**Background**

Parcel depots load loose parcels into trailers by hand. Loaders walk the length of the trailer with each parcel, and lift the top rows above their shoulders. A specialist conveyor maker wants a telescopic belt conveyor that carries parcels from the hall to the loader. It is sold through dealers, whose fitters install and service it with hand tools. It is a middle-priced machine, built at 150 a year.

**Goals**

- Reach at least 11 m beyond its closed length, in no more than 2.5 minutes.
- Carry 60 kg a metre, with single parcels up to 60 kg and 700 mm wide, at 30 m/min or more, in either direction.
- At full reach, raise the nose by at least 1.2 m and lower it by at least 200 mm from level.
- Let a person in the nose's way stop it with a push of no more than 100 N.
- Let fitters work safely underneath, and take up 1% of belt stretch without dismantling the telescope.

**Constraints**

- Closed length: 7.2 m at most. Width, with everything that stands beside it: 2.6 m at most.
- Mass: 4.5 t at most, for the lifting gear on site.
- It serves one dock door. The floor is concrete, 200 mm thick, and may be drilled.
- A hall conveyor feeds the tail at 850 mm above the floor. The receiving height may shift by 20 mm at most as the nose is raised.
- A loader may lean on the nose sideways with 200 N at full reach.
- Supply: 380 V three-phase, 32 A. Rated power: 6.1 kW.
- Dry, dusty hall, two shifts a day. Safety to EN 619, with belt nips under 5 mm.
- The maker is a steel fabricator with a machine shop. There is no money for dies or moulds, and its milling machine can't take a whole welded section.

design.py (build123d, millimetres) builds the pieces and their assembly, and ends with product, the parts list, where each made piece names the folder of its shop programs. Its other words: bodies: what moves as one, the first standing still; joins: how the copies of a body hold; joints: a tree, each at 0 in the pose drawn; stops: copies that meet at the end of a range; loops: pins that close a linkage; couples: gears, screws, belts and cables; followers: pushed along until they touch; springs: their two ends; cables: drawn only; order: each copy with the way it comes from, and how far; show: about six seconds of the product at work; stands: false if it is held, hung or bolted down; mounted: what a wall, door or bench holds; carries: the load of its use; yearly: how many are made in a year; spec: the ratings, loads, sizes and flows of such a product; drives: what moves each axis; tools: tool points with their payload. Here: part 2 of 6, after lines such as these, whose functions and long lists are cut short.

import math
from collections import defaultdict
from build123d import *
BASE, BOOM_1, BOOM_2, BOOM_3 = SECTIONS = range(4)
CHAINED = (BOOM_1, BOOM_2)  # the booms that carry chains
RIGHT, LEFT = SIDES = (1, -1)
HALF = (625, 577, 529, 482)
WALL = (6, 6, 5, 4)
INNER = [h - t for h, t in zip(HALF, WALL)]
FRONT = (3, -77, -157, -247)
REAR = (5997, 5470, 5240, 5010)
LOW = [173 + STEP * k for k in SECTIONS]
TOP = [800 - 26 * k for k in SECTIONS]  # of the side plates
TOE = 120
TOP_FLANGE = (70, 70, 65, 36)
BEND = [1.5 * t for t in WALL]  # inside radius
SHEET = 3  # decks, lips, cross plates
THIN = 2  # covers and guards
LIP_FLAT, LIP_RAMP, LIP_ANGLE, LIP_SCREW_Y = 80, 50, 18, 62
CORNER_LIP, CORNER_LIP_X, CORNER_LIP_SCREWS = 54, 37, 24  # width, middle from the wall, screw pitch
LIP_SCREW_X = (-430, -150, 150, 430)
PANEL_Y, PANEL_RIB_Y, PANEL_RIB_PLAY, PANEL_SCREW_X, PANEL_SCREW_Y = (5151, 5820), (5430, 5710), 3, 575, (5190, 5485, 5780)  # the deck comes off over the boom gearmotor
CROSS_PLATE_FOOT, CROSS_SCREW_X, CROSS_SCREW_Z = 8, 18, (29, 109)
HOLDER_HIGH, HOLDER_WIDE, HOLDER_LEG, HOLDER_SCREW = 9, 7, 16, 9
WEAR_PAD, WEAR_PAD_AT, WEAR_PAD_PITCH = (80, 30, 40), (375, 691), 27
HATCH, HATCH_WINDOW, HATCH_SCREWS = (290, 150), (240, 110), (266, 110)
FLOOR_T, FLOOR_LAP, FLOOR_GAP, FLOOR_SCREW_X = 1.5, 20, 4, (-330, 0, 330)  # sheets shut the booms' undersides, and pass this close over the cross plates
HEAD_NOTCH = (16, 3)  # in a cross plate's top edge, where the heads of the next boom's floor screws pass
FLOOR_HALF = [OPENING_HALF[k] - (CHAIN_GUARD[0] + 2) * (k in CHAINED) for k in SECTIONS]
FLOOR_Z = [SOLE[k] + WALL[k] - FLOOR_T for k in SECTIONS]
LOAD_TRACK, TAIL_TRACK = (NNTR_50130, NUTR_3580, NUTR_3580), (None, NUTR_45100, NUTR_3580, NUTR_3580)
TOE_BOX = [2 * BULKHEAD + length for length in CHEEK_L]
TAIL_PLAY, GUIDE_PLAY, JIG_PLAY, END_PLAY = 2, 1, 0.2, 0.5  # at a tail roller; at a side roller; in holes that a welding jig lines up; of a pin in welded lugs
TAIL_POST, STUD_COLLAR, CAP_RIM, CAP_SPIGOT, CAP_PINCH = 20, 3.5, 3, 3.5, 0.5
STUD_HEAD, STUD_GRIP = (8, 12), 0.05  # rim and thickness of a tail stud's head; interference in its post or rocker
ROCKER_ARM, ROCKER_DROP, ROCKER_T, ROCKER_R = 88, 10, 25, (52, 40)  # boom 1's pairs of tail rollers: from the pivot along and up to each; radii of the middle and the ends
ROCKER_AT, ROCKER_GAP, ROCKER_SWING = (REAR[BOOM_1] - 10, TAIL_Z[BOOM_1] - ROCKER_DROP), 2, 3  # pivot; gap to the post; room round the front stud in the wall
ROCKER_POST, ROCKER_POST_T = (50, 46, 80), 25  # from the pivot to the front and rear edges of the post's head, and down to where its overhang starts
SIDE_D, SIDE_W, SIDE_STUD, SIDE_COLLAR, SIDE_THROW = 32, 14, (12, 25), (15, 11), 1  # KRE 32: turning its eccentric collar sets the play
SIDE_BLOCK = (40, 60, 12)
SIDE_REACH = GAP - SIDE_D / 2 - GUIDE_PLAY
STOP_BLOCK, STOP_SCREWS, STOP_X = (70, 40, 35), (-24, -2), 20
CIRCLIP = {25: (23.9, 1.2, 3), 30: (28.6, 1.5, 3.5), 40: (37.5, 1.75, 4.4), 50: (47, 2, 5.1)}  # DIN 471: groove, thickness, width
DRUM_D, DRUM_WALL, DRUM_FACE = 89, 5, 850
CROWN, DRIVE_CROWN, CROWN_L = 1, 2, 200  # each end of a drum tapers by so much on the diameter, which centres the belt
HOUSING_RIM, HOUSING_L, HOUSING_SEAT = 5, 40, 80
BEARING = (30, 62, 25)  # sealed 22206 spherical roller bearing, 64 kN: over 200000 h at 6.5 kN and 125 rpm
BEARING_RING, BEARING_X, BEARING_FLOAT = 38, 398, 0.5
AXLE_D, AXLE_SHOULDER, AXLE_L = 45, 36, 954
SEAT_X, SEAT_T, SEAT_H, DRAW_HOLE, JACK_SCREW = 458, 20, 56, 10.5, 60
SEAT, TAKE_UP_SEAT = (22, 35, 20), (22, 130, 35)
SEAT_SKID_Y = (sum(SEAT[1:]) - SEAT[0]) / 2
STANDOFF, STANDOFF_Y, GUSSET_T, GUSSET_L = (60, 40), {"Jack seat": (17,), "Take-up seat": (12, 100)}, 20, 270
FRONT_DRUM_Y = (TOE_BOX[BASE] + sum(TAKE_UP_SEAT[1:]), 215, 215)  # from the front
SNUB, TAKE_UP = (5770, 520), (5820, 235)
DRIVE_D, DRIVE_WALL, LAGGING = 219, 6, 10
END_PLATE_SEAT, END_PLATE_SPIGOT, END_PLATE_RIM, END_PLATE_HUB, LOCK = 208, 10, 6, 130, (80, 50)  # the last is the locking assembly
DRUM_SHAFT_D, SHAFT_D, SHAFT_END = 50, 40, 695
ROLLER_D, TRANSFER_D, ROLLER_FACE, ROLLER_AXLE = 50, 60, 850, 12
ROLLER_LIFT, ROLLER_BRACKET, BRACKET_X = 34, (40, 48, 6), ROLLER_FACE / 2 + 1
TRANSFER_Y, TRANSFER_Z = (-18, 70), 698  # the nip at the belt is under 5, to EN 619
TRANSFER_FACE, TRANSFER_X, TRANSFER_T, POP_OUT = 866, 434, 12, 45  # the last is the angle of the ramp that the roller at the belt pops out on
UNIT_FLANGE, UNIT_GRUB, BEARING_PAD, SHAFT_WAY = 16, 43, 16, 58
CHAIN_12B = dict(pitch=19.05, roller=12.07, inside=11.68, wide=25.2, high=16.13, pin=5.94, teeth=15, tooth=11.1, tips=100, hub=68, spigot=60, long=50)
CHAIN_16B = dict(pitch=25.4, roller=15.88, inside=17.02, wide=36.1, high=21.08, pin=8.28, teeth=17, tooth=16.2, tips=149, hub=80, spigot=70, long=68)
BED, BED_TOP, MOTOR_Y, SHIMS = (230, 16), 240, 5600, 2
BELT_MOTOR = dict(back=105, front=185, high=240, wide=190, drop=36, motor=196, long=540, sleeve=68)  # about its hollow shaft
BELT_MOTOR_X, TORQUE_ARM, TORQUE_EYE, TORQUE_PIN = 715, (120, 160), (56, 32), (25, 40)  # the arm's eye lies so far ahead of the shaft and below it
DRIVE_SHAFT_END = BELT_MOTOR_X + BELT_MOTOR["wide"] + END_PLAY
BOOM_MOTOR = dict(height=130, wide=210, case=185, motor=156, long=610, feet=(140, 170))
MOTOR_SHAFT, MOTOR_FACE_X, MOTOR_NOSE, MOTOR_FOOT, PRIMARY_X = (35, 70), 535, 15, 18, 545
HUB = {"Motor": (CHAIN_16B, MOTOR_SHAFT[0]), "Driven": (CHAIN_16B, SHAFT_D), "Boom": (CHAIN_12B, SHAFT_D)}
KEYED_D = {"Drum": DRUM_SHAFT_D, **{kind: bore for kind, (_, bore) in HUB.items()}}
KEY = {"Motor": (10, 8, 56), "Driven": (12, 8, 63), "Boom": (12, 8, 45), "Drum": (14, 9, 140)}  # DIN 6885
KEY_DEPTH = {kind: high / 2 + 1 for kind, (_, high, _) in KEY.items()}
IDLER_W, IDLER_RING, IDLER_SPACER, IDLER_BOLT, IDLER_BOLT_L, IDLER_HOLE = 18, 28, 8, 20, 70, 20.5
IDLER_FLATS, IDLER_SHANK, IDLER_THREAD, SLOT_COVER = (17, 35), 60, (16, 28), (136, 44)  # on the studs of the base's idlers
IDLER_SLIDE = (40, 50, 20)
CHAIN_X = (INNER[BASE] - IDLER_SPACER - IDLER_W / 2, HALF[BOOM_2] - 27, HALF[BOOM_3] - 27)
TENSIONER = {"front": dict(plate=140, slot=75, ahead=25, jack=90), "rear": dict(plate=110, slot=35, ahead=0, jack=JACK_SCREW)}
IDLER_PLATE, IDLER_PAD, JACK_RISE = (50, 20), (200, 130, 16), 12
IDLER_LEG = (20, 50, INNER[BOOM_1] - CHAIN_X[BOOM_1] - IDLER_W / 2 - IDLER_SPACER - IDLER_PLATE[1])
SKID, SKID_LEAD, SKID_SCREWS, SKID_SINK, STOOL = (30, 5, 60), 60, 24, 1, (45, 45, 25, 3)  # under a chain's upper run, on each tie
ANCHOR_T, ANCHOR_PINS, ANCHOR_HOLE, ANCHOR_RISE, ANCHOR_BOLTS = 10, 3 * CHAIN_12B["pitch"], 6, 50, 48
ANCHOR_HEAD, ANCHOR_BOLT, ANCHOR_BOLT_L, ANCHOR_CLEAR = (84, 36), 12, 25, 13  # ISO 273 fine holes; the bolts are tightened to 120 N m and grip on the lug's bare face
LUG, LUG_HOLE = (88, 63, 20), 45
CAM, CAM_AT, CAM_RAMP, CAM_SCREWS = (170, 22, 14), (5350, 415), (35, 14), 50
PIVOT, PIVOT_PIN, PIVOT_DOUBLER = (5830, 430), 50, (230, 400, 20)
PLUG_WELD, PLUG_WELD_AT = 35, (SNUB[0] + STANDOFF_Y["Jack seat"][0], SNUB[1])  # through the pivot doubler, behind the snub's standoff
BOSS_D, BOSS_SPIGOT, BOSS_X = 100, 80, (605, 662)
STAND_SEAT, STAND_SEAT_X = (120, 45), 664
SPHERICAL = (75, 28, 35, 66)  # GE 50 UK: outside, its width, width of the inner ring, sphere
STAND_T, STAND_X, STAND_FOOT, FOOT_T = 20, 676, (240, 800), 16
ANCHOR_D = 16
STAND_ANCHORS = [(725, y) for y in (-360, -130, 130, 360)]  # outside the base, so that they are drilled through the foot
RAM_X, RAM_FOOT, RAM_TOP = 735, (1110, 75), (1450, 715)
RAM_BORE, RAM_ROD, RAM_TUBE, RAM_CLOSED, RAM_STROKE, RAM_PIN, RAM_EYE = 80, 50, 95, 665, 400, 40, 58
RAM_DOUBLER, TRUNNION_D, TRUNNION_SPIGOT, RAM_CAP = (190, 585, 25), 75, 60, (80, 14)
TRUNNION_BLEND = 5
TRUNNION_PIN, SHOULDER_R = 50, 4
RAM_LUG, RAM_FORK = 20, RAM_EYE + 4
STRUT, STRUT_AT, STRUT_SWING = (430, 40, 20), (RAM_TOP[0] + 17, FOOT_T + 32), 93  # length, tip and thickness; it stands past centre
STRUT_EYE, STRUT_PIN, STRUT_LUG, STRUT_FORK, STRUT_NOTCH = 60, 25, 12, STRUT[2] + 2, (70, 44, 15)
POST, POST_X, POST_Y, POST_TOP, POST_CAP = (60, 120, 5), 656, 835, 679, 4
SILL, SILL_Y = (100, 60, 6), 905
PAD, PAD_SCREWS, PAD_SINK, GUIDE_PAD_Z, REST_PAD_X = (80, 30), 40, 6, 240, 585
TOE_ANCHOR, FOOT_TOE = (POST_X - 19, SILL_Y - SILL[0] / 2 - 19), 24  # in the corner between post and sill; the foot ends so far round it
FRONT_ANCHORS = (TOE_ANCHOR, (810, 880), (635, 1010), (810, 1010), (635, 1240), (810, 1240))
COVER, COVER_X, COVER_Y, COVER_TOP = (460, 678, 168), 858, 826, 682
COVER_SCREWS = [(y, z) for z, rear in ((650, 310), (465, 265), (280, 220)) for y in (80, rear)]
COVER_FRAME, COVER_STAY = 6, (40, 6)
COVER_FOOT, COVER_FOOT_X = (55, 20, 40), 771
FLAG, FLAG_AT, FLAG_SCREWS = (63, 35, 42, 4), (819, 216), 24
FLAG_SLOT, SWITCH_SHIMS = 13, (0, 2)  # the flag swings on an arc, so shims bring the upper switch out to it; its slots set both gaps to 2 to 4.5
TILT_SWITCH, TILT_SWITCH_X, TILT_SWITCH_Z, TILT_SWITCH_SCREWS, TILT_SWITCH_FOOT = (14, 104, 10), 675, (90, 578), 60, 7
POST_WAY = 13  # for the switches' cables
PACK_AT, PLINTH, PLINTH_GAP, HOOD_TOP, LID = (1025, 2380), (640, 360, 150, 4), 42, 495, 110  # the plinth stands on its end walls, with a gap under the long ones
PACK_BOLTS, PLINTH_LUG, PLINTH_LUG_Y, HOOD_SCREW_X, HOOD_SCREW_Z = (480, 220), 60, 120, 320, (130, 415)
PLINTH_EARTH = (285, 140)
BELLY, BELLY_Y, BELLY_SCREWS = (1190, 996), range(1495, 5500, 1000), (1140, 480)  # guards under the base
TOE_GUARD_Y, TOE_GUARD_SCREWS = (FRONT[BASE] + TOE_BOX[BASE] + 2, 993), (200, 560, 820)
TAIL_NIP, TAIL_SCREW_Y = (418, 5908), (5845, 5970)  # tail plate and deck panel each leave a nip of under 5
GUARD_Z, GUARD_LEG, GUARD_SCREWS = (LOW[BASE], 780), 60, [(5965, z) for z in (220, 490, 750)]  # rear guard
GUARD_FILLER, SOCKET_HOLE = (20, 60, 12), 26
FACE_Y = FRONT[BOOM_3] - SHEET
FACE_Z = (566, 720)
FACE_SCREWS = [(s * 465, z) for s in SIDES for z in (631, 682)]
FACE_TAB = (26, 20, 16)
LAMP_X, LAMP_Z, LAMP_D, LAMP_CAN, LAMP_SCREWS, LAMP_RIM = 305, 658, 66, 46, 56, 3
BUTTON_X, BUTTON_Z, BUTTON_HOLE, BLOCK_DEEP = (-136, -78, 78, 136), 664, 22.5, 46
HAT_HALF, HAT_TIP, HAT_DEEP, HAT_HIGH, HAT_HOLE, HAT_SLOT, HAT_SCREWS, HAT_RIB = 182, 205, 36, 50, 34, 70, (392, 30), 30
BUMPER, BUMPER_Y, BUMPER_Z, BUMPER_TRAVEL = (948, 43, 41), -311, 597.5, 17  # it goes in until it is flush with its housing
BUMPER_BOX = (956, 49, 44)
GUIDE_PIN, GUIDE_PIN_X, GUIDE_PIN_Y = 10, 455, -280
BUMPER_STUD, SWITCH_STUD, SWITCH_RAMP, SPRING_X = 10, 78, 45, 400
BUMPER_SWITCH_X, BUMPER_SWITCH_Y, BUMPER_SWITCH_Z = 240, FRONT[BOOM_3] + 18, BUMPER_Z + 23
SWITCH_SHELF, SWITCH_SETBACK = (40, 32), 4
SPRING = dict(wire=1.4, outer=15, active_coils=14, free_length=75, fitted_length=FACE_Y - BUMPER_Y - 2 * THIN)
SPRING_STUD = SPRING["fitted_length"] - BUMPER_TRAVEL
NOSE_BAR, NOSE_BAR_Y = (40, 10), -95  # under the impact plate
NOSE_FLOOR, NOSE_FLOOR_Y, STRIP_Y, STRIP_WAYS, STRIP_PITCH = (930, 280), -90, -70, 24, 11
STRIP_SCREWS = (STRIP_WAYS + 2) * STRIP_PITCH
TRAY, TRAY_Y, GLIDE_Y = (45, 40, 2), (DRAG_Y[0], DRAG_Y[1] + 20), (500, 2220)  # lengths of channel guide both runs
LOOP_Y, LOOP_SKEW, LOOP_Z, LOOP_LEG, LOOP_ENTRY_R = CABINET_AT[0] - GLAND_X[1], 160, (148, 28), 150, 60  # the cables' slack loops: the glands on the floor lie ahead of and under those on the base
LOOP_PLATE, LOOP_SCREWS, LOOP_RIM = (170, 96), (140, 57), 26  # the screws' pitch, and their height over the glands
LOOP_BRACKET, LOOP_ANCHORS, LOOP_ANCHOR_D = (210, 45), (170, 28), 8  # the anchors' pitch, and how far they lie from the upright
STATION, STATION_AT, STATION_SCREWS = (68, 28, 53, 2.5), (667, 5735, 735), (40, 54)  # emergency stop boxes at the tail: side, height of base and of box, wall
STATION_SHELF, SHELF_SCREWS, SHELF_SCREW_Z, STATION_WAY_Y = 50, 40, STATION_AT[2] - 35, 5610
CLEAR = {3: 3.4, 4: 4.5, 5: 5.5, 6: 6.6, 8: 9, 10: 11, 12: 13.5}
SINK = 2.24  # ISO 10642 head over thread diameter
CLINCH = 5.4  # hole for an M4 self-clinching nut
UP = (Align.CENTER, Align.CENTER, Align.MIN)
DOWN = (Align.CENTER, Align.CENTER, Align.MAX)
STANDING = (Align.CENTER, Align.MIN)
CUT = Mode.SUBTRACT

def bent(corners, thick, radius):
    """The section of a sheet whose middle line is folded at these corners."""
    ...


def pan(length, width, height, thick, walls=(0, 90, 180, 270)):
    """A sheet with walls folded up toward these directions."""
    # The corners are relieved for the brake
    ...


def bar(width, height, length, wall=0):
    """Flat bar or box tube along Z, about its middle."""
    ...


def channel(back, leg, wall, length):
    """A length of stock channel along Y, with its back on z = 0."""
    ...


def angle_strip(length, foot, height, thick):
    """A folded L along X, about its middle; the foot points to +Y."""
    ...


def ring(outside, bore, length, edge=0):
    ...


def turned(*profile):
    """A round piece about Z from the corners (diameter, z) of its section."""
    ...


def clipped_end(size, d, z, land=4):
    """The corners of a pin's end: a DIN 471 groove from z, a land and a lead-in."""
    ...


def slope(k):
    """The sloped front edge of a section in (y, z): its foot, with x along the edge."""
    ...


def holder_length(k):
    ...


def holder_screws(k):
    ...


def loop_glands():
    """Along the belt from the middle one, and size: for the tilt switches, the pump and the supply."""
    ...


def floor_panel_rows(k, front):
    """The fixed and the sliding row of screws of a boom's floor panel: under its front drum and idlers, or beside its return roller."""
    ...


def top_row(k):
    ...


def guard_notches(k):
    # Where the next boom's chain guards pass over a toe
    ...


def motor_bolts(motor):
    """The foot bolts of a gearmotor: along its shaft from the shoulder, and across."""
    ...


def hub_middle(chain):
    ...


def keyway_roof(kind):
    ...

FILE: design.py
def make_tail_stud(k):
    """It is pressed from inside through its bored post, where its head has an 8 fillet, or through boom 1's rocker. z = 0 is the wall's outer face."""
    size, seat = TAIL_TRACK[k], -WALL[k] - (ROCKER_POST_T + ROCKER_GAP + ROCKER_T if k == BOOM_1 else TAIL_POST)
    d, shank, head, end = size["bore"] - 0.04, size["face"] + STUD_GRIP, size["face"] + 2 * STUD_HEAD[0], STUD_COLLAR + size["wide"] - CAP_SPIGOT - CAP_PINCH
    back = seat - STUD_HEAD[1]
    with BuildPart() as part:
        add(turned((0, back), (head - 2, back), (head, back + 1), (head, seat), (shank, seat), (shank, STUD_COLLAR - 1), (shank - 0.5, STUD_COLLAR), (d, STUD_COLLAR), (d, end - 1), (d - 2, end), (0, end)))
        with Locations((0, 0, end)):
            Hole(8 / 2, 20)
    return part.part


def make_roller_cap(size):
    """It clamps a tail roller against the collar of its stud."""
    d, face = size["bore"] - 0.1, size["face"]
    with BuildPart() as part:
        add(turned((0, -CAP_SPIGOT), (d - 1, -CAP_SPIGOT), (d, 0.5 - CAP_SPIGOT), (d, 0), (face, 0), (face, CAP_RIM), (0, CAP_RIM)))
        with Locations((0, 0, CAP_RIM)):
            CounterSinkHole(CLEAR[8] / 2, 8 * SINK / 2, CAP_RIM + CAP_SPIGOT, 90)
    return part.part


def make_side_block():
    with BuildPart() as part:
        Box(*SIDE_BLOCK, align=(Align.MIN, Align.CENTER, Align.MIN))
        with Locations((SIDE_REACH, SIDE_THROW)):  # H7 for the collar of a KRE 32
            Hole(SIDE_COLLAR[0] / 2)
    return part.part


def make_stop_block():
    with BuildPart() as part:
        Box(*STOP_BLOCK, align=UP)
        with Locations(*[(x, 0) for x in STOP_SCREWS]):
            Hole(6 / 2, 18)
        with Locations(Location((STOP_BLOCK[0] / 2, 0, STOP_X), (0, 90, 0))):
            Hole(8 / 2, 28)
    return part.part


def make_wear_pad():
    with BuildPart() as part:
        Box(*WEAR_PAD, align=UP)
        with GridLocations(WEAR_PAD_PITCH, 0, 3, 1):
            Hole(6 / 2, 24)
    return part.part


def make_cross_plate(k):
    with BuildPart() as part:
        with BuildSketch():
            with Locations((0, CROSS_PLATE_FOOT)):
                RectangleRounded(2 * HALF[k] - 6, TOE - CROSS_PLATE_FOOT, 5, align=STANDING)
                tongue = FLOOR_HALF[k + 1] - 3  # it keeps fingers from under the next boom
                RectangleRounded(2 * tongue, FLOOR_Z[k + 1] - FLOOR_GAP - LOW[k] - CROSS_PLATE_FOOT, 5, align=STANDING)
            with Locations(*[(x, FLOOR_Z[k + 1] - FLOOR_GAP - LOW[k]) for x in FLOOR_SCREW_X]):
                Rectangle(*HEAD_NOTCH, align=(Align.CENTER, Align.MAX), mode=CUT)
            with Locations(*[(s * (HALF[k] - CROSS_SCREW_X), z) for s in SIDES for z in CROSS_SCREW_Z]):
                Circle(CLEAR[6] / 2, mode=CUT)
            with Locations(*top_row(k)):
                Circle(CLEAR[5] / 2, mode=CUT)
            if k + 1 in CHAINED:
                add(guard_notches(k), mode=CUT)
        extrude(amount=SHEET)
    return part.part


def lip(width, screws):
    """A ramp from a deck down to the next; the origin lies under the knee."""
    tip = Vector(-LIP_RAMP, 0).rotate(Axis.Z, LIP_ANGLE)
    with BuildPart() as part:
        with BuildSketch(Plane.YZ):
            add(bent([(tip.X, tip.Y + SHEET / 2), (0, SHEET / 2), (LIP_FLAT, SHEET / 2)], SHEET, 2 * SHEET))
        extrude(amount=width / 2, both=True)
        fillet(part.edges().filter_by(lambda e: abs(e.length - SHEET) < 0.01).group_by(Axis.Y)[0], 8)
        with Locations(*[(x, LIP_SCREW_Y, SHEET) for x in screws]):
            CounterSinkHole(5 / 2, 4 * SINK / 2, SHEET, 90)
    return part.part


def make_lip(k):
    return lip(2 * (HALF[k] - CORNER_LIP_X) - CORNER_LIP - 6, LIP_SCREW_X)


def make_corner_lip():
    return lip(CORNER_LIP, [s * CORNER_LIP_SCREWS / 2 for s in SIDES])


def holder_section(side):
    """An F: the leg lies on the wall, the mouth looks inward over its edge."""
    mouth = HOLDER_WIDE - THIN
    corners = [(0, -HOLDER_LEG), (THIN, -HOLDER_LEG), (THIN, HOLDER_HIGH), (-mouth, HOLDER_HIGH), (-mouth, HOLDER_HIGH - 1.5), (0, HOLDER_HIGH - 1.5), (0, 1.5), (-mouth, 1.5), (-mouth, 0), (0, 0)]
    return [(up, side * out) for out, up in corners][::-side]


def make_brush_holder(k, side):
    with BuildPart() as part:
        with BuildSketch(Plane.YZ.offset(-HOLDER_LEG)):
            Polygon(*holder_section(side), align=None)
        extrude(amount=holder_length(k) + HOLDER_LEG, dir=(1, 0, 0))
        split(bisect_by=Plane.YZ.rotated((0, 0, -slope(k).orientation.Z)))  # the foot is cut plumb
        with Locations(*holder_screws(k)):
            Hole(CLEAR[5] / 2)
    return part.part


def make_hatch():
    with BuildPart() as part:
        with BuildSketch():
            RectangleRounded(*HATCH, 8)
            with GridLocations(*HATCH_SCREWS, 2, 2):
                Circle(CLEAR[6] / 2, mode=CUT)
        extrude(amount=THIN)
    return part.part


def make_belly_guard():
    with BuildPart() as part:
        with BuildSketch():
            RectangleRounded(*BELLY, 10)
            with GridLocations(*BELLY_SCREWS, 2, 3):
                Circle(CLEAR[6] / 2, mode=CUT)
        extrude(amount=THIN)
    return part.part


def make_toe_guard():
    front, rear = TOE_GUARD_Y
    with BuildPart() as part:
        with BuildSketch() as outline:
            with Locations((0, front)):
                Rectangle(BELLY[0], SILL_Y - PAD[0] / 2 - 15 - front, align=STANDING)
                Rectangle(2 * REST_PAD_X - PAD[0] - 10, rear - front, align=STANDING)  # between the rest pads
            fillet(outline.vertices(), 10)
            with Locations(*[(s * BELLY_SCREWS[0] / 2, y) for s in SIDES for y in TOE_GUARD_SCREWS]):
                Circle(CLEAR[6] / 2, mode=CUT)
        extrude(amount=THIN)
    return part.part


def make_tail_plate():
    """It covers the ends of the drive drum, and fills the nip behind the belt."""
    back = REAR[BASE] + 1.5 * SHEET
    with BuildPart() as part:
        with BuildSketch(Plane.YZ):
            add(bent([(PANEL_Y[1] + 1, SHEET / 2), (back, SHEET / 2), (back, GUARD_Z[1] + 1 - TOP[BASE])], SHEET, SHEET))
        extrude(amount=INNER[BASE], both=True)
        with Locations((0, TAIL_NIP[1])):
            Box(2 * TAIL_NIP[0], 200, SHEET, align=(Align.CENTER, Align.MAX, Align.MIN), mode=CUT)
        with Locations(*[(s * (HALF[BASE] - CORNER_LIP_X), y, SHEET) for s in SIDES for y in TAIL_SCREW_Y]):
            CounterSinkHole(5 / 2, 4 * SINK / 2, SHEET, 90)
    return part.part

def make_rear_guard():
    x, back = HALF[BASE] + THIN / 2, THIN + THIN / 2
    with BuildPart() as part:
        with BuildSketch(Plane.XY.offset(GUARD_Z[0])):
            add(bent([(-x, -GUARD_LEG), (-x, back), (x, back), (x, -GUARD_LEG)], THIN, THIN))
        extrude(amount=GUARD_Z[1] - GUARD_Z[0])
        with Locations(*[Location((0, y - REAR[BASE], z), (0, 90, 0)) for y, z in GUARD_SCREWS]):
            Hole(CLEAR[6] / 2)
        with BuildSketch(Plane.XZ):
            with Locations(*[(s * (SEAT_X + SEAT_T / 2), TAKE_UP[1]) for s in SIDES]):  # for the socket that tensions the belt
                Circle(SOCKET_HOLE / 2)
            with Locations(*[(s * 520, 450) for s in SIDES]), GridLocations(0, 20, 1, 8):  # air for the motors
                SlotOverall(120, 8)
        extrude(amount=-2 * THIN, mode=CUT)
    return part.part


def make_guard_filler():
    """It shuts the slot that the drive drum slides in by."""
    return bar(*GUARD_FILLER)


# ================================================================ drums
def make_axle_seat(mouth, end, back, hole=DRAW_HOLE):
    with BuildPart() as part:
        with BuildSketch() as outline:
            with Locations((-mouth, 0)):
                Rectangle(mouth + end + back, SEAT_H, align=(Align.MIN, Align.CENTER))
            with Locations((-mouth, -BEARING[0] / 2)):
                Rectangle(mouth + end, BEARING[0] + 0.4, align=Align.MIN, mode=CUT)
            chamfer(outline.vertices().group_by(Axis.X)[0], 2)
        extrude(amount=SEAT_T)
        with Locations(Location((end + back, 0, SEAT_T / 2), (0, 90, 0))):
            Hole(hole / 2, back)
    return part.part


def make_draw_seat():
    """In boom 2 a chain runs over it, on a skid."""
    with BuildPart() as part:
        add(make_axle_seat(*SEAT))
        with Locations(Location((SEAT_SKID_Y, SEAT_H / 2, SEAT_T / 2), (-90, 0, 0))), GridLocations(SKID_SCREWS, 0, 2, 1):
            Hole(4 / 2, 9)
    return part.part


def make_standoff():
    return bar(*STANDOFF, INNER[BASE] - SEAT_X - SEAT_T)


def make_seat_gusset(k, front):
    """It lies flat between seat and wall, with y = 0 at the axle; the front one butts on the bulkhead."""
    wide, start = INNER[k] - SEAT_X - SEAT_T, TOE_BOX[k] - FRONT_DRUM_Y[k] if front else -SEAT[0]
    end = (TAKE_UP_SEAT[0] if k == BASE else sum(SEAT[1:])) - 8
    with BuildPart() as part:
        with BuildSketch():
            Polygon((0, start), (wide, start), (wide, end if front else start + GUSSET_L), (0, end), align=None)
        extrude(amount=GUSSET_T / 2, both=True)
    return part.part


def crowned(d, crown, length):
    """The outer corners of a drum's face."""
    return [(d - crown, 0), (d, CROWN_L), (d, length - CROWN_L), (d - crown, length)]


def counterbored(bore, seat, deep, length):
    """The inner corners of a tube with a seat in each end."""
    end = [(seat + 1, 0), (seat, 0.5), (seat, deep), (bore, deep)]
    return [(d, length - z) for d, z in end] + end[::-1]


def make_drum_tube():
    length = DRUM_FACE - 2 * HOUSING_RIM
    return turned(*crowned(DRUM_D, CROWN, length), *counterbored(DRUM_D - 2 * DRUM_WALL, HOUSING_SEAT, HOUSING_L - HOUSING_RIM + 1, length))


def make_bearing_housing():
    """It is pressed into the tube, so that no weld warps its seat. That closes the seat by 0.013, to P7 for the turning ring; both fits take 0.024 of the bearing's 0.040 to 0.055 clearance."""
    spigot, rim, seat, floor, way = HOUSING_SEAT + 0.05, DRUM_D - CROWN, BEARING[1] - 0.02, BEARING_X - DRUM_FACE / 2, BEARING[1] - 7
    return turned((way, -HOUSING_L), (spigot - 2, -HOUSING_L), (spigot, 2 - HOUSING_L), (spigot, -HOUSING_RIM), (rim, -HOUSING_RIM), (rim, -1), (rim - 2, 0), (seat + 2, 0), (seat, -1), (seat, floor), (way, floor))


def make_drum_axle():
    """The inner rings stand still, so they slide on, with end float for the length of the drum."""
    size, shoulder, clip = BEARING[0], BEARING_X - BEARING_FLOAT, BEARING_X + BEARING[2] + BEARING_FLOAT
    d = size - 0.02
    end = [(AXLE_D, shoulder - 2), (AXLE_SHOULDER, shoulder), (d, shoulder), *clipped_end(size, d, clip, AXLE_L / 2 - clip - CIRCLIP[size][1] - 0.1)]
    with BuildPart() as part:
        add(turned(*[(across, -z) for across, z in end[::-1]], *end))
        with Locations(*[Location((0, 0, s * (SEAT_X + SEAT_T / 2)), (0, 90, 0)) for s in SIDES]):  # for draw bolts; a quarter turn puts solid axle under jack screws
            Hole(10 / 2)
    return part.part


def make_drive_tube():
    lead = [(DRIVE_D - 2, 0), (DRIVE_D, 2)]  # for the lagging
    return turned(*lead, *[(d, DRUM_FACE - z) for d, z in lead[::-1]], *counterbored(DRIVE_D - 2 * DRIVE_WALL, END_PLATE_SEAT, END_PLATE_SPIGOT + 1, DRUM_FACE))


def make_lagging():
    """A sleeve that is floated on over wet adhesive with compressed air."""
    length = DRUM_FACE - 20
    return turned(*crowned(DRIVE_D + 2 * LAGGING, DRIVE_CROWN, length), (DRIVE_D, length), (DRIVE_D, 0))


def make_drive_end_plate():
    """Its spigot centres it in the tube, whose end is z = 0."""
    spigot, rim, back = END_PLATE_SEAT - 0.1, DRIVE_D - DRIVE_WALL, END_PLATE_RIM - LOCK[1]
    return turned((LOCK[0], back), (END_PLATE_HUB - 2, back), (END_PLATE_HUB, back + 1), (END_PLATE_HUB, -END_PLATE_SPIGOT), (spigot - 2, -END_PLATE_SPIGOT), (spigot, 1 - END_PLATE_SPIGOT), (spigot, 0),
                  (rim, 0), (rim, END_PLATE_RIM - 1), (rim - 2, END_PLATE_RIM), (LOCK[0] + 2, END_PLATE_RIM), (LOCK[0], END_PLATE_RIM - 1))


def keyway(kind):
    width, high, length = KEY[kind]
    with BuildPart(mode=Mode.PRIVATE) as part:
        with BuildSketch(Plane.YZ.offset(KEYED_D[kind] / 2 - KEY_DEPTH[kind])):
            SlotOverall(length, width, rotation=90)
        extrude(amount=high)
    return part.part


def make_drive_shaft():
    """One plain bar through the drum, with no step, weld or keyway between its bearings. Z runs from the middle toward the gearmotor."""
    with BuildPart() as part:
        with Locations((0, 0, DRIVE_SHAFT_END)):
            Cylinder(DRUM_SHAFT_D / 2, DRIVE_SHAFT_END + SHAFT_END, align=DOWN)
            Hole(12 / 2, 38)
        with Locations((0, 0, BELT_MOTOR_X + BELT_MOTOR["wide"] / 2)):
            add(keyway("Drum"), mode=CUT)
    return part.part


def make_torque_pin():
    """It stands on the pivot doubler and holds the belt gearmotor's torque arm."""
    (size, body), end = TORQUE_PIN, BELT_MOTOR_X - HALF[BASE] - PIVOT_DOUBLER[2]
    d, shoulder = size - 0.1, end - TORQUE_EYE[1] - END_PLAY
    return turned((0, 0), (body - 4, 0), (body, 2), (body, shoulder - 1), (body - 2, shoulder), (d, shoulder), *clipped_end(size, d, end + END_PLAY))


def make_roller_bracket():
    with BuildPart() as part:
        with BuildSketch() as outline:
            Rectangle(*ROLLER_BRACKET[:2], align=STANDING)
            with Locations((0, ROLLER_BRACKET[1])):
                SlotCenterToCenter(2 * (ROLLER_BRACKET[1] - ROLLER_LIFT) - 0.3, ROLLER_AXLE + 0.3, rotation=90, mode=CUT)
            chamfer(outline.vertices().group_by(Axis.Y)[-1], 2)
        extrude(amount=ROLLER_BRACKET[2])
    return part.part


def make_transfer_bracket():
    """The transfer rollers lie in open slots. A finger in the nip pushes the one at the belt up a ramp with about 50 N, past the other and out of the bracket."""
    r, drop = (ROLLER_AXLE + 0.3) / 2, TOP[BOOM_3] - TRANSFER_Z - 0.15
    foot = Vector(TRANSFER_Y[1], -drop) + Vector(0, -r).rotate(Axis.Z, -POP_OUT)
    with BuildPart() as part:
        with BuildSketch() as outline:
            with Locations((sum(TRANSFER_Y) / 2, 0)):
                Rectangle(TRANSFER_Y[1] - TRANSFER_Y[0] + 50, 45, align=(Align.CENTER, Align.MAX))
            fillet(outline.vertices().group_by(Axis.Y)[0], 8)
            with Locations(*[(y, 0) for y in TRANSFER_Y]):
                SlotCenterToCenter(2 * drop, 2 * r, rotation=90, mode=CUT)
            Polygon((foot.X, foot.Y), (foot.X, 0), (foot.X + foot.Y / math.tan(math.radians(POP_OUT)), 0), align=None, mode=CUT)
        extrude(amount=TRANSFER_T)
    return part.part


# ================================================================ drives
def make_motor_bed():
    with BuildPart() as part:
        Box(2 * INNER[BASE], *BED, align=DOWN)
        with Locations((MOTOR_FACE_X, 0)), Locations(*motor_bolts(BOOM_MOTOR)):
            Hole(12 / 2)
    return part.part


def make_motor_shim():
    """The boom motor's chain stands nearly upright: it is tightened by slackening the bolts and drawing a shim from under each foot."""
    wide = BOOM_MOTOR["wide"] - BOOM_MOTOR["feet"][1]
    with BuildPart() as part:
        with BuildSketch():
            Rectangle(BOOM_MOTOR["case"], wide)
            with Locations((0, -wide / 2)), GridLocations(BOOM_MOTOR["feet"][0], 0, 2, 1):
                SlotCenterToCenter(wide, CLEAR[12], rotation=90, mode=CUT)
        extrude(amount=THIN)
    return part.part


def make_bearing_pad(unit):
    with BuildPart() as part:
        with BuildSketch():
            RectangleRounded(unit["side"] + 6, unit["side"] + 6, 12)
            with Locations((unit["side"] / 2, 0)):
                SlotCenterToCenter(unit["side"], SHAFT_WAY, mode=CUT)
            with GridLocations(unit["bolts"], unit["bolts"], 2, 2):  # UCF208 or UCF210
                Circle(14 / 2, mode=CUT)
        extrude(amount=BEARING_PAD)
    return part.part


def cross_shaft_keys():
    return [("Boom", s * (CHAIN_X[BASE] - hub_middle(CHAIN_12B))) for s in SIDES] + [("Driven", PRIMARY_X - hub_middle(CHAIN_16B))]


def make_cross_shaft():
    with BuildPart() as part:
        Cylinder(SHAFT_D / 2, 2 * SHAFT_END)
        for kind, x in cross_shaft_keys():
            with Locations((0, 0, x)):
                add(keyway(kind), mode=CUT)
    return part.part


def make_hub(kind):
    """About the middle of the sprocket that is welded on its spigot."""
    chain, bore = HUB[kind][0], HUB[kind][1] + 0.04  # F7: it slides onto ground bar or a motor's shaft
    face, end, spigot = chain["tooth"] / 2, chain["long"] - chain["tooth"] / 2, chain["spigot"] - 0.1
    with BuildPart() as part:
        add(turned((bore, -face), (spigot - 2, -face), (spigot, 1 - face), (spigot, face), (chain["hub"], face), (chain["hub"], end - 1), (chain["hub"] - 2, end), (bore + 2, end), (bore, end - 1)))
        with Locations((0, 0, -face)):
            Box(keyway_roof(kind), KEY[kind][0], chain["long"], align=(Align.MIN, Align.CENTER, Align.MIN), mode=CUT)
        with Locations(Location((0, 0, chain["long"] / 2), (0, 90, 0))):  # set screw on the key
            Cylinder(8 / 2, chain["hub"] / 2, align=UP, mode=CUT)
    return part.part


def slotted(length, high, thick, slot):
    with BuildPart() as part:
        with BuildSketch():
            Rectangle(length, high)
            SlotOverall(*slot, mode=CUT)  # the idler slides here to tension its chain
        extrude(amount=thick)
    return part.part


def make_idler_plate(end):
    return slotted(TENSIONER[end]["plate"], *IDLER_PLATE, (TENSIONER[end]["slot"], IDLER_BOLT + 1))


def make_idler_pad():
    return slotted(*IDLER_PAD, (TENSIONER["front"]["slot"], IDLER_FLATS[0] + 0.5))


def make_idler_stud():
    """Its flats run in the pad's slot and keep it from turning, so the base's chains are tensioned from outside alone."""
    (across, length), d, end = IDLER_FLATS, IDLER_THREAD[0], -IDLER_SHANK - IDLER_THREAD[1]
    with BuildPart() as part:
        add(turned((0, end), (d - 3, end), (d, end + 1.5), (d, -IDLER_SHANK), (IDLER_BOLT - 2, -IDLER_SHANK), (IDLER_BOLT, 1 - IDLER_SHANK), (IDLER_BOLT, 0), (IDLER_RING, 0), (IDLER_RING, 7), (IDLER_RING - 2, 8), (0, 8)))
        with Locations((0, 0, -IDLER_SHANK)), GridLocations(0, across + IDLER_BOLT, 1, 2):
            Box(IDLER_BOLT, IDLER_BOLT, length, align=UP, mode=CUT)
    return part.part


def make_idler_slide():
    """The jack screw bears on its edge, so a socket locks the stud's nut on top of it while the chain is taut."""
    with BuildPart() as part:
        Box(*IDLER_SLIDE, align=UP)
        Hole(IDLER_HOLE / 2)
    return part.part


def make_idler_leg():
    with BuildPart() as part:
        Box(*IDLER_LEG, align=UP)
        with Locations(Location((0, 0, JACK_RISE), (0, 90, 0))):
            Hole(10 / 2)
    return part.part


def make_idler_spacer(length=IDLER_SPACER):
    return ring(44, IDLER_HOLE, length)


def make_slot_cover():
    """It slides with the idler and keeps fingers out of the slot in the base's wall."""
    with BuildPart() as part:
        with BuildSketch():
            RectangleRounded(*SLOT_COVER, 5)
            Circle(IDLER_HOLE / 2, mode=CUT)
        extrude(amount=THIN)
    return part.part


def make_chain_skid():
    """Along Y, about its middle; the sloped ends lead the links on."""
    wide, thick, length = SKID
    lead = thick / 2 * math.tan(math.radians(SKID_LEAD))
    with BuildPart() as part:
        with BuildSketch(Plane.YZ):
            Trapezoid(length + 2 * lead, thick, 90 - SKID_LEAD)
        extrude(amount=wide / 2, both=True)
        with Locations((0, 0, thick / 2)), GridLocations(0, SKID_SCREWS, 1, 2):
            CounterSinkHole(CLEAR[4] / 2, 4 * SINK / 2 + SKID_SINK, thick, 90)
    return part.part


def make_skid_stool():
    with BuildPart() as part:
        add(bar(*STOOL))
        with Locations(Location((0, STOOL[1] / 2, 0), (-90, 0, 0))), GridLocations(SKID_SCREWS, 0, 2, 1):
            Hole(4 / 2, STOOL[3])
    return part.part


def make_anchor_lug():
    with BuildPart() as part:
        with BuildSketch():
            with Locations((0, -LUG_HOLE)):
                Rectangle(*LUG[:2], align=STANDING)
            with GridLocations(ANCHOR_BOLTS, 0, 2, 1):
                Circle(ANCHOR_BOLT / 2, mode=CUT)
        extrude(amount=LUG[2])
    return part.part


def make_chain_anchor(thick=ANCHOR_T):
    """Its tongue takes the place of three pitches of chain, between two connecting links."""
    with BuildPart() as part:
        with BuildSketch() as outline:
            SlotCenterToCenter(ANCHOR_PINS, 16)
            Rectangle(44, ANCHOR_RISE, align=STANDING)
            with Locations((0, ANCHOR_RISE)):
                RectangleRounded(*ANCHOR_HEAD, 5)
            fillet(outline.vertices().filter_by(lambda v: abs(abs(v.X) - 22) < 0.01), 3)
            with GridLocations(ANCHOR_PINS, 0, 2, 1):
                Circle(ANCHOR_HOLE / 2, mode=CUT)
            with Locations((0, ANCHOR_RISE)), GridLocations(ANCHOR_BOLTS, 0, 2, 1):
                Circle(ANCHOR_CLEAR / 2, mode=CUT)
        extrude(amount=thick / 2, both=True)
    return part.part


def make_switch_cam():
    (length, high, thick), (run, rise) = CAM, CAM_RAMP
    with BuildPart() as part:
        with BuildSketch():
            Polygon((run - length / 2, 0), (length / 2 - run, 0), (length / 2, rise), (length / 2, high), (-length / 2, high), (-length / 2, rise), align=None)
            with Locations((0, high / 2)), GridLocations(CAM_SCREWS, 0, 2, 1):
                Circle(CLEAR[6] / 2, mode=CUT)
        extrude(amount=thick)
    return part.part


def make_chain_tray(front, rear, screws=()):
    with BuildPart() as part:
        add(channel(*TRAY, rear - front))
        for y in screws:
            with Locations((0, y - front)):
                Hole(CLINCH / 2)
    return part.part


# ================================================================ tilt
def make_ram_doubler():
    mouth, floor, deep = STRUT_NOTCH
    with BuildPart() as part:
        with BuildSketch():
            with Locations((0, 65 - RAM_DOUBLER[1])):
                RectangleRounded(*RAM_DOUBLER[:2], 5, align=STANDING)
                Polygon((-mouth / 2, 0), (mouth / 2, 0), (floor / 2, deep), (-floor / 2, deep), align=None, mode=CUT)  # it traps the safety strut's tip
            Circle(TRUNNION_SPIGOT / 2 + 0.2, mode=CUT)
        extrude(amount=RAM_DOUBLER[2])
    return part.part


def make_safety_strut():
    """For work under the base: with the tilt at its top it is swung up from its sole onto its heel, and the base is lowered onto it, to 3.75 degrees."""
    (length, tip, thick), drop = STRUT, FOOT_T - STRUT_AT[1]
    heel = [Vector(-x, drop).rotate(Axis.Z, -STRUT_SWING) for x in (40, 12)]
    with BuildPart() as part:
        with BuildSketch():
            Polygon((0, 0), (12, drop), (70, drop), (length, -tip / 2), (length, tip / 2), *[(p.X, p.Y) for p in heel], align=None)
            Circle(STRUT_EYE / 2)
            with Locations((length, 0)):
                Circle(tip / 2)
            Circle((STRUT_PIN + JIG_PLAY) / 2, mode=CUT)
        extrude(amount=thick)
    return part.part


def make_strut_lug():
    with BuildPart() as part:
        with BuildSketch() as outline:
            with Locations((0, FOOT_T - STRUT_AT[1])):
                Rectangle(STRUT_EYE + 10, STRUT_EYE, align=STANDING)
            fillet(outline.vertices().group_by(Axis.Y)[-1], 25)
            Circle((STRUT_PIN + JIG_PLAY) / 2, mode=CUT)
        extrude(amount=STRUT_LUG)
    return part.part


def make_strut_pin():
    d = STRUT_PIN - 0.06
    return turned((0, -5), (32, -5), (34, -4), (34, 0), (d, 0), *clipped_end(STRUT_PIN, d, 2 * STRUT_LUG + STRUT_FORK + END_PLAY))


def make_trunnion():
    root = -RAM_DOUBLER[2] - WALL[BASE]
    shoulder = RAM_X - RAM_EYE / 2 - 0.25 - HALF[BASE] - RAM_DOUBLER[2]
    end, d, foot = shoulder + RAM_EYE + 0.5, TRUNNION_PIN - 0.06, TRUNNION_D + 2 * TRUNNION_BLEND
    with BuildPart() as part:
        add(turned((0, root), (TRUNNION_SPIGOT - 2, root), (TRUNNION_SPIGOT, root + 1), (TRUNNION_SPIGOT, 0), (foot, 0), (foot, 1), (TRUNNION_D, TRUNNION_BLEND + 1),
                   (TRUNNION_D, shoulder - 1), (TRUNNION_D - 2, shoulder), (d, shoulder), (d, end - 1), (d - 2, end), (0, end)))
        fillet(part.edges().filter_by(GeomType.CIRCLE).filter_by(lambda e: abs(e.radius - d / 2) + abs(e.arc_center.Z - shoulder) < 0.01), SHOULDER_R)
        with Locations((0, 0, end)):
            Hole(8 / 2, 30)
    return part.part


def make_ram_cap():
    with BuildPart() as part:
        add(ring(RAM_CAP[0], 0, RAM_CAP[1], 1))
        with Locations((0, 0, RAM_CAP[1])):
            CounterSinkHole(CLEAR[8] / 2, 8 * SINK / 2, RAM_CAP[1], 90)
    return part.part


def make_ram_lug():
    with BuildPart() as part:
        with BuildSketch():
            Circle(45)
            Polygon((-75, FOOT_T - RAM_FOOT[1]), (75, FOOT_T - RAM_FOOT[1]), (40, 20), (-40, 20), align=None)
            Circle((RAM_PIN + JIG_PLAY) / 2, mode=CUT)
        extrude(amount=RAM_LUG)
    return part.part


def make_ram_pin():
    d = RAM_PIN - 0.06
    return turned((0, -6), (47, -6), (49, -5), (49, 0), (d, 0), *clipped_end(RAM_PIN, d, 2 * RAM_LUG + RAM_FORK + END_PLAY))


def make_pivot_doubler():
    with BuildPart() as part:
        with BuildSketch():
            with Locations((-25, -30)):  # it also backs the standoffs of snub and take-up
                RectangleRounded(*PIVOT_DOUBLER[:2], 15)
            Circle(BOSS_SPIGOT / 2 + 0.2, mode=CUT)
            with Locations(Vector(*PLUG_WELD_AT) - Vector(*PIVOT)):  # it is filled with weld, which holds the wall to the doubler
                Circle(PLUG_WELD / 2, mode=CUT)
        extrude(amount=PIVOT_DOUBLER[2])
    return part.part


def make_pivot_boss():
    root, end = (x - HALF[BASE] - PIVOT_DOUBLER[2] for x in BOSS_X)
    return turned((PIVOT_PIN, root), (BOSS_SPIGOT - 2, root), (BOSS_SPIGOT, root + 1), (BOSS_SPIGOT, 0), (BOSS_D, 0), (BOSS_D, end - 6), (BOSS_D - 2, end - 5), (58, end - 5), (58, end), (PIVOT_PIN + 2, end), (PIVOT_PIN, end - 1))


def make_pivot_pin():
    d = PIVOT_PIN - 0.05
    return turned((0, -12), (56, -12), (58, -11), (58, 0), (d, 0), *clipped_end(PIVOT_PIN, d, BOSS_X[1] - BOSS_X[0] + SPHERICAL[2] + 0.4, 5))


def make_shaft_seat():
    (d, length), bore, deep = STAND_SEAT, SPHERICAL[0] - 0.04, SPHERICAL[1]
    floor = BOSS_X[1] + 0.2 + (SPHERICAL[2] + deep) / 2 - STAND_SEAT_X
    return turned((bore + 2, 0), (d - 2, 0), (d, 1), (d, length - 1), (d - 2, length), (bore - 8, length), (bore - 8, floor), (bore, floor), (bore, 1))


def make_stand_upright():
    foot, half = FOOT_T - PIVOT[1], STAND_FOOT[1] / 2 - 20
    with BuildPart() as part:
        with BuildSketch():
            Circle(90)
            Polygon((-half, foot), (half, foot), (84, 30), (-84, 30), align=None)
            Circle(STAND_SEAT[0] / 2 + 0.2, mode=CUT)
            with Locations(Vector(*GUARD_SCREWS[0]) - Vector(*PIVOT)):  # a driver reaches the rear guard's lowest screw
                Circle(SOCKET_HOLE / 2, mode=CUT)
        extrude(amount=STAND_T)
    return part.part


def make_stand_gusset():
    with BuildPart() as part:
        with BuildSketch():
            Polygon((12, 0), (160, 0), (160, 20), (20, 320), (0, 320), (0, 12), align=None)
        extrude(amount=FOOT_T / 2, both=True)
    return part.part


def make_rear_foot():
    with BuildPart() as part:
        with BuildSketch():
            with Locations((STAND_FOOT[0] / 2 - 36, 0)):
                RectangleRounded(*STAND_FOOT, 15)
            with Locations(*[(x - STAND_X, y) for x, y in STAND_ANCHORS]):
                Circle(ANCHOR_D / 2 + 1, mode=CUT)
        extrude(amount=FOOT_T)
    return part.part


def make_front_foot():
    """Under post, ram, cover and safety strut; the origin is the post's inner front corner."""
    toe_x, toe_y, sill = TOE_ANCHOR[0] - FOOT_TOE - POST_X, TOE_ANCHOR[1] - FOOT_TOE - POST_Y, SILL_Y - SILL[0] / 2 - POST_Y
    with BuildPart() as part:
        with BuildSketch() as outline:
            Polygon((-56, sill), (toe_x, sill), (toe_x, toe_y), (30, toe_y), (30, -3), (199, -3), (199, 445), (30, 445), (30, 720), (-56, 720), align=None)
            fillet(outline.vertices().sort_by_distance((toe_x, toe_y))[1:], 3)
            fillet(outline.vertices().sort_by_distance((toe_x, toe_y))[0], FOOT_TOE)
            with Locations(*[(x - POST_X, y - POST_Y) for x, y in FRONT_ANCHORS]):
                Circle(ANCHOR_D / 2 + 1, mode=CUT)
        extrude(amount=FOOT_T / 2, both=True)
    return part.part


def make_sill():
    with BuildPart() as part:
        add(bar(*SILL[:2], 2 * POST_X, SILL[2]))
        with Locations(*[Location((dy * PAD_SCREWS / 2, SILL[1] / 2, s * REST_PAD_X), (90, 0, 0)) for s in SIDES for dy in SIDES]):
            Hole(6 / 2, SILL[2])
    return part.part


def make_guide_post():
    length, x = POST_TOP - POST_CAP - FOOT_T, TILT_SWITCH_X - POST_X - POST[0] / 2
    with BuildPart() as part:
        with Locations((0, 0, FOOT_T + length / 2)):
            add(bar(*POST[:2], length, POST[2]))
        with Locations(*[Location((x, -POST[1] / 2, z), (90, 0, 0)) for z in TILT_SWITCH_Z]):
            Hole(POST_WAY / 2)
            with GridLocations(0, TILT_SWITCH_SCREWS, 1, 2):
                Hole(4 / 2)
    return part.part


def make_post_cap():
    with BuildPart() as part:
        with BuildSketch():
            RectangleRounded(POST[0] - 4, POST[1] - 4, 8)
        extrude(amount=POST_CAP)
    return part.part


def make_pad():
    with BuildPart() as part:
        Box(PAD[0], PAD[0], PAD[1], align=UP)
        with Locations((0, 0, PAD[1])), GridLocations(PAD_SCREWS, 0, 2, 1):
            CounterSinkHole(CLEAR[6] / 2, 6 * SINK / 2 + PAD_SINK, PAD[1], 90)
    return part.part


def make_cover_frame():
    with BuildPart() as part:
        with BuildSketch() as outline:
            Polygon((50, FOOT_T), (185, FOOT_T), (345, 670), (50, 670), align=None)
            Polygon((110, 200), (170, 200), (270, 610), (110, 610), align=None, mode=CUT)
            fillet(outline.vertices().filter_by(lambda v: v.Y > 2 * FOOT_T), 10)
            with Locations(*COVER_SCREWS):
                Circle(6 / 2, mode=CUT)
        extrude(amount=COVER_FRAME)
    return part.part


def make_cover_stay():
    return bar(*COVER_STAY, COVER_X - THIN - COVER_FRAME - POST_X - POST[0])


def make_post_cover(side):
    """Closed in front and on top; the ram leans out through its open back."""
    with BuildPart() as part:
        with Locations((COVER[0] / 2, COVER_TOP - COVER[1] / 2)):
            add(pan(*COVER, THIN, walls=(90, 180)))
        with Locations(*COVER_SCREWS):
            Hole(CLEAR[6] / 2, THIN)
        if side == RIGHT:
            mirror(about=Plane.XY, mode=Mode.REPLACE)
    return part.part


def make_cover_foot():
    return angle_strip(*COVER_FOOT, THIN)


def make_tilt_flag():
    reach, foot, high, t = FLAG
    with BuildPart() as part:
        with BuildSketch():
            add(bent([(t / 2, -foot), (t / 2, -t / 2), (reach, -t / 2)], t, t))
        extrude(amount=high / 2, both=True)
        with BuildSketch(Plane.YZ), Locations((11 - foot, 0)), GridLocations(0, FLAG_SCREWS, 1, 2):
            SlotOverall(FLAG_SLOT, CLEAR[6])
        extrude(amount=t, mode=CUT)
    return part.part


def make_switch_shim():
    with BuildPart() as part:
        with BuildSketch():
            RectangleRounded(*TILT_SWITCH[:2], 3)
            Circle(8 / 2, mode=CUT)
            with GridLocations(0, TILT_SWITCH_SCREWS, 1, 2):
                Circle(CLEAR[4] / 2, mode=CUT)
        extrude(amount=THIN)
    return part.part


def make_station_shelf():
    """About the middle of the box that stands on it; +X points away from the wall."""
    side, wall = STATION[0], HALF[BASE] - STATION_AT[0]
    with BuildPart() as part:
        with BuildSketch(Plane.XZ):
            add(bent([(side / 2, -SHEET / 2), (wall + SHEET / 2, -SHEET / 2), (wall + SHEET / 2, -STATION_SHELF)], SHEET, SHEET))
        extrude(amount=side / 2, both=True)
        with GridLocations(*STATION_SCREWS, 2, 2):
            Hole(4 / 2, SHEET)
        with Locations(Location((wall, 0, SHELF_SCREW_Z - STATION_AT[2]), (0, -90, 0))), GridLocations(0, SHELF_SCREWS, 1, 2):
            Hole(CLEAR[6] / 2, SHEET)
    return part.part

def make_loop_plate():
    """It hangs from the base's wall under the cabinet, and its glands clamp the moving ends of the cables' loops."""
    with BuildPart() as part:
        with BuildSketch():
            with Locations((0, -LOOP_RIM)):
                RectangleRounded(*LOOP_PLATE, 8, align=STANDING)
            for x, d in loop_glands():
                with Locations((x, 0)):
                    Circle(d / 2 + 0.25, mode=CUT)
            with Locations((0, LOOP_SCREWS[1])), GridLocations(LOOP_SCREWS[0], 0, 2, 1):
                Circle(CLEAR[6] / 2, mode=CUT)
        extrude(amount=SHEET)
    return part.part


def make_loop_bracket():
    """It is anchored to the floor, and its glands clamp the fixed ends of the loops."""
    with BuildPart() as part:
        add(angle_strip(*LOOP_BRACKET, LOOP_Z[1] + LOOP_RIM, SHEET))
        for x, d in loop_glands():
            with Locations(Location((x, 0, LOOP_Z[1]), (90, 0, 0))):
                Hole(d / 2 + 0.25, SHEET)
        with Locations((0, LOOP_ANCHORS[1])), GridLocations(LOOP_ANCHORS[0], 0, 2, 1):
            Hole(CLEAR[LOOP_ANCHOR_D] / 2)
    return part.part


def make_plinth():
    """Drawn upside down: z = 0 is the face that carries the power pack."""
    with BuildPart() as part:
        add(pan(*PLINTH))
        with Locations((0, 0, PLINTH[2])):
            Box(PLINTH[0] - 2.1 * PLINTH[3], PLINTH[1], PLINTH_GAP, align=DOWN, mode=CUT)
        with GridLocations(*PACK_BOLTS, 2, 2):
            Hole(CLEAR[8] / 2)
        with Locations(*[Location((s * HOOD_SCREW_X / 2, 0, PLINTH[2] - HOOD_SCREW_Z[0]), (90, 0, 0)) for s in SIDES]):
            Hole(4 / 2)
        with Locations((PLINTH_EARTH[0], -PLINTH_EARTH[1])):
            Hole(CLEAR[6] / 2)
    return part.part


def make_plinth_lug():
    with BuildPart() as part:
        Box(PLINTH_LUG, PLINTH_LUG, FOOT_T, align=UP)
        Hole(ANCHOR_D / 2 + 1)
    return part.part


def make_hood_wall():
    x, y, foot = (PLINTH[0] + THIN) / 2 + 1, (PLINTH[1] + THIN) / 2, HOOD_SCREW_Z[0] - 15
    with BuildPart() as part:
        with BuildSketch(Plane.XY.offset(foot)):
            add(bent([(-x, 0.5), (-x, y), (x, y), (x, 0.5)], THIN, THIN))
        extrude(amount=HOOD_TOP - 3 * THIN - foot)
        for z, d in zip(HOOD_SCREW_Z, (CLEAR[4], CLINCH)):
            with Locations(*[Location((s * HOOD_SCREW_X / 2, y, z), (90, 0, 0)) for s in SIDES]):
                Hole(d / 2, THIN)
        with BuildSketch(Plane.YZ):
            with Locations((0, PLINTH[2] + 45)):  # hose and cables
                SlotOverall(110, 50)
            with Locations((y / 2, 305)), GridLocations(0, 20, 1, 7):  # air for the motor
                SlotOverall(110, 8)
        extrude(amount=x + THIN, both=True, mode=CUT)
    return part.part


def make_hood_lid():
    """Drawn upside down."""
    with BuildPart() as part:
        add(pan(PLINTH[0] + 4 * THIN + 4, PLINTH[1] + 4 * THIN, LID, THIN))
        with Locations(*[Location((s * HOOD_SCREW_X / 2, 0, HOOD_TOP - HOOD_SCREW_Z[1]), (90, 0, 0)) for s in SIDES]):
            Hole(CLEAR[4] / 2)
    return part.part


# ================================================================ nose
def make_face_tab():
    with BuildPart() as part:
        Box(*FACE_TAB, align=UP)
        Hole(6 / 2)
    return part.part


def make_nose_floor():
    with BuildPart() as part:
        Box(*NOSE_FLOOR, THIN, align=UP)
        with Locations((0, STRIP_Y - NOSE_FLOOR_Y)), GridLocations(STRIP_SCREWS, 0, 2, 1):
            Hole(CLINCH / 2)
        with Locations(*[(x, floor_panel_rows(BOOM_3, True)[0] - NOSE_FLOOR_Y) for x in FLOOR_SCREW_X]):
            Hole(CLINCH / 2)
    return part.part


def make_nose_bar():
    high, t = NOSE_BAR[0], WALL[BOOM_3]
    with BuildPart() as part:
        with BuildSketch() as outline:
            Rectangle(2 * INNER[BOOM_3], high - t, align=STANDING)
            chamfer(outline.vertices().group_by(Axis.Y)[-1], BEND[BOOM_3])
            Rectangle(2 * (HALF[BOOM_3] - TOP_FLANGE[BOOM_3] - 1), high, align=STANDING)
        extrude(amount=NOSE_BAR[1])
    return part.part


def make_face_plate():
    with BuildPart() as part:
        with BuildSketch():
            with Locations((0, FACE_Z[0])):
                RectangleRounded(2 * HALF[BOOM_3] - 2, FACE_Z[1] - FACE_Z[0], 8, align=STANDING)
            with Locations(*FACE_SCREWS):
                Circle(CLEAR[6] / 2, mode=CUT)
            with Locations(*[(x, BUTTON_Z) for x in (0, *BUTTON_X)]):  # IEC 60947-5-1 holes
                Circle(BUTTON_HOLE / 2, mode=CUT)
            with Locations((0, BUTTON_Z)), GridLocations(*HAT_SCREWS, 2, 2):
                Circle(CLINCH / 2, mode=CUT)
            with Locations(*[(s * LAMP_X, LAMP_Z) for s in SIDES]):
                Circle(LAMP_CAN / 2 + 0.25, mode=CUT)
                with PolarLocations(LAMP_SCREWS / 2, 3, 30):
                    Circle(3 / 2, mode=CUT)
            with Locations(*[(s * BUMPER_SWITCH_X, BUMPER_Z) for s in SIDES]):
                SlotOverall(BUMPER_STUD + 5, BUMPER_STUD + 0.5, mode=CUT)
        extrude(amount=SHEET)
    return part.part


def make_bumper_housing():
    with BuildPart() as part:
        add(pan(*BUMPER_BOX, THIN))
        with GridLocations(2 * BUMPER_SWITCH_X, 0, 2, 1):
            Hole(BUMPER_STUD / 2 + 3)
        with Locations(*[Location((s * GUIDE_PIN_X, 0, FACE_Y - GUIDE_PIN_Y), (90, 0, 0)) for s in SIDES]):
            Hole(CLEAR[5] / 2)
    return part.part


def make_bumper():
    with BuildPart() as part:
        add(pan(*BUMPER, THIN))
        with BuildSketch(Plane.XZ):  # the springs hold the ends of the slots on the guide pins
            with Locations(*[(s * GUIDE_PIN_X, GUIDE_PIN_Y - BUMPER_Y - (BUMPER_TRAVEL + 1) / 2) for s in SIDES]):
                SlotOverall(GUIDE_PIN + BUMPER_TRAVEL + 1, GUIDE_PIN + 1, rotation=90)
        extrude(amount=BUMPER[1], both=True, mode=CUT)
    return part.part


def make_spring_stud():
    return ring(BUMPER_STUD, 0, SPRING_STUD)


def make_switch_stud():
    """Its sloped end lifts the plunger, which opens its contact after 1.5 of travel and then rides along the stud."""
    with BuildPart() as part:
        Cylinder(BUMPER_STUD / 2, SWITCH_STUD + BUMPER_STUD, align=UP)
        split(bisect_by=Plane(Location((0, 0, SWITCH_STUD), (SWITCH_RAMP, 0, 0))), keep=Keep.BOTTOM)
    return part.part


def make_switch_shelf():
    with BuildPart() as part:
        Box(*SWITCH_SHELF, SHEET, align=(Align.CENTER, Align.MIN, Align.MIN))
        with Locations((0, BUMPER_SWITCH_Y - FRONT[BOOM_3])):
            Hole(12.5 / 2)
    return part.part


def make_guide_pin():
    length = BUMPER_BOX[1] - 2 * THIN
    with BuildPart() as part:
        Cylinder(GUIDE_PIN / 2, length)
        with Locations(*[(0, 0, s * length / 2) for s in SIDES]):
            Hole(5 / 2, 15)
    return part.part


def make_bumper_spring():
    return ring(SPRING["outer"], SPRING["outer"] - 2 * SPRING["wire"], SPRING["fitted_length"])
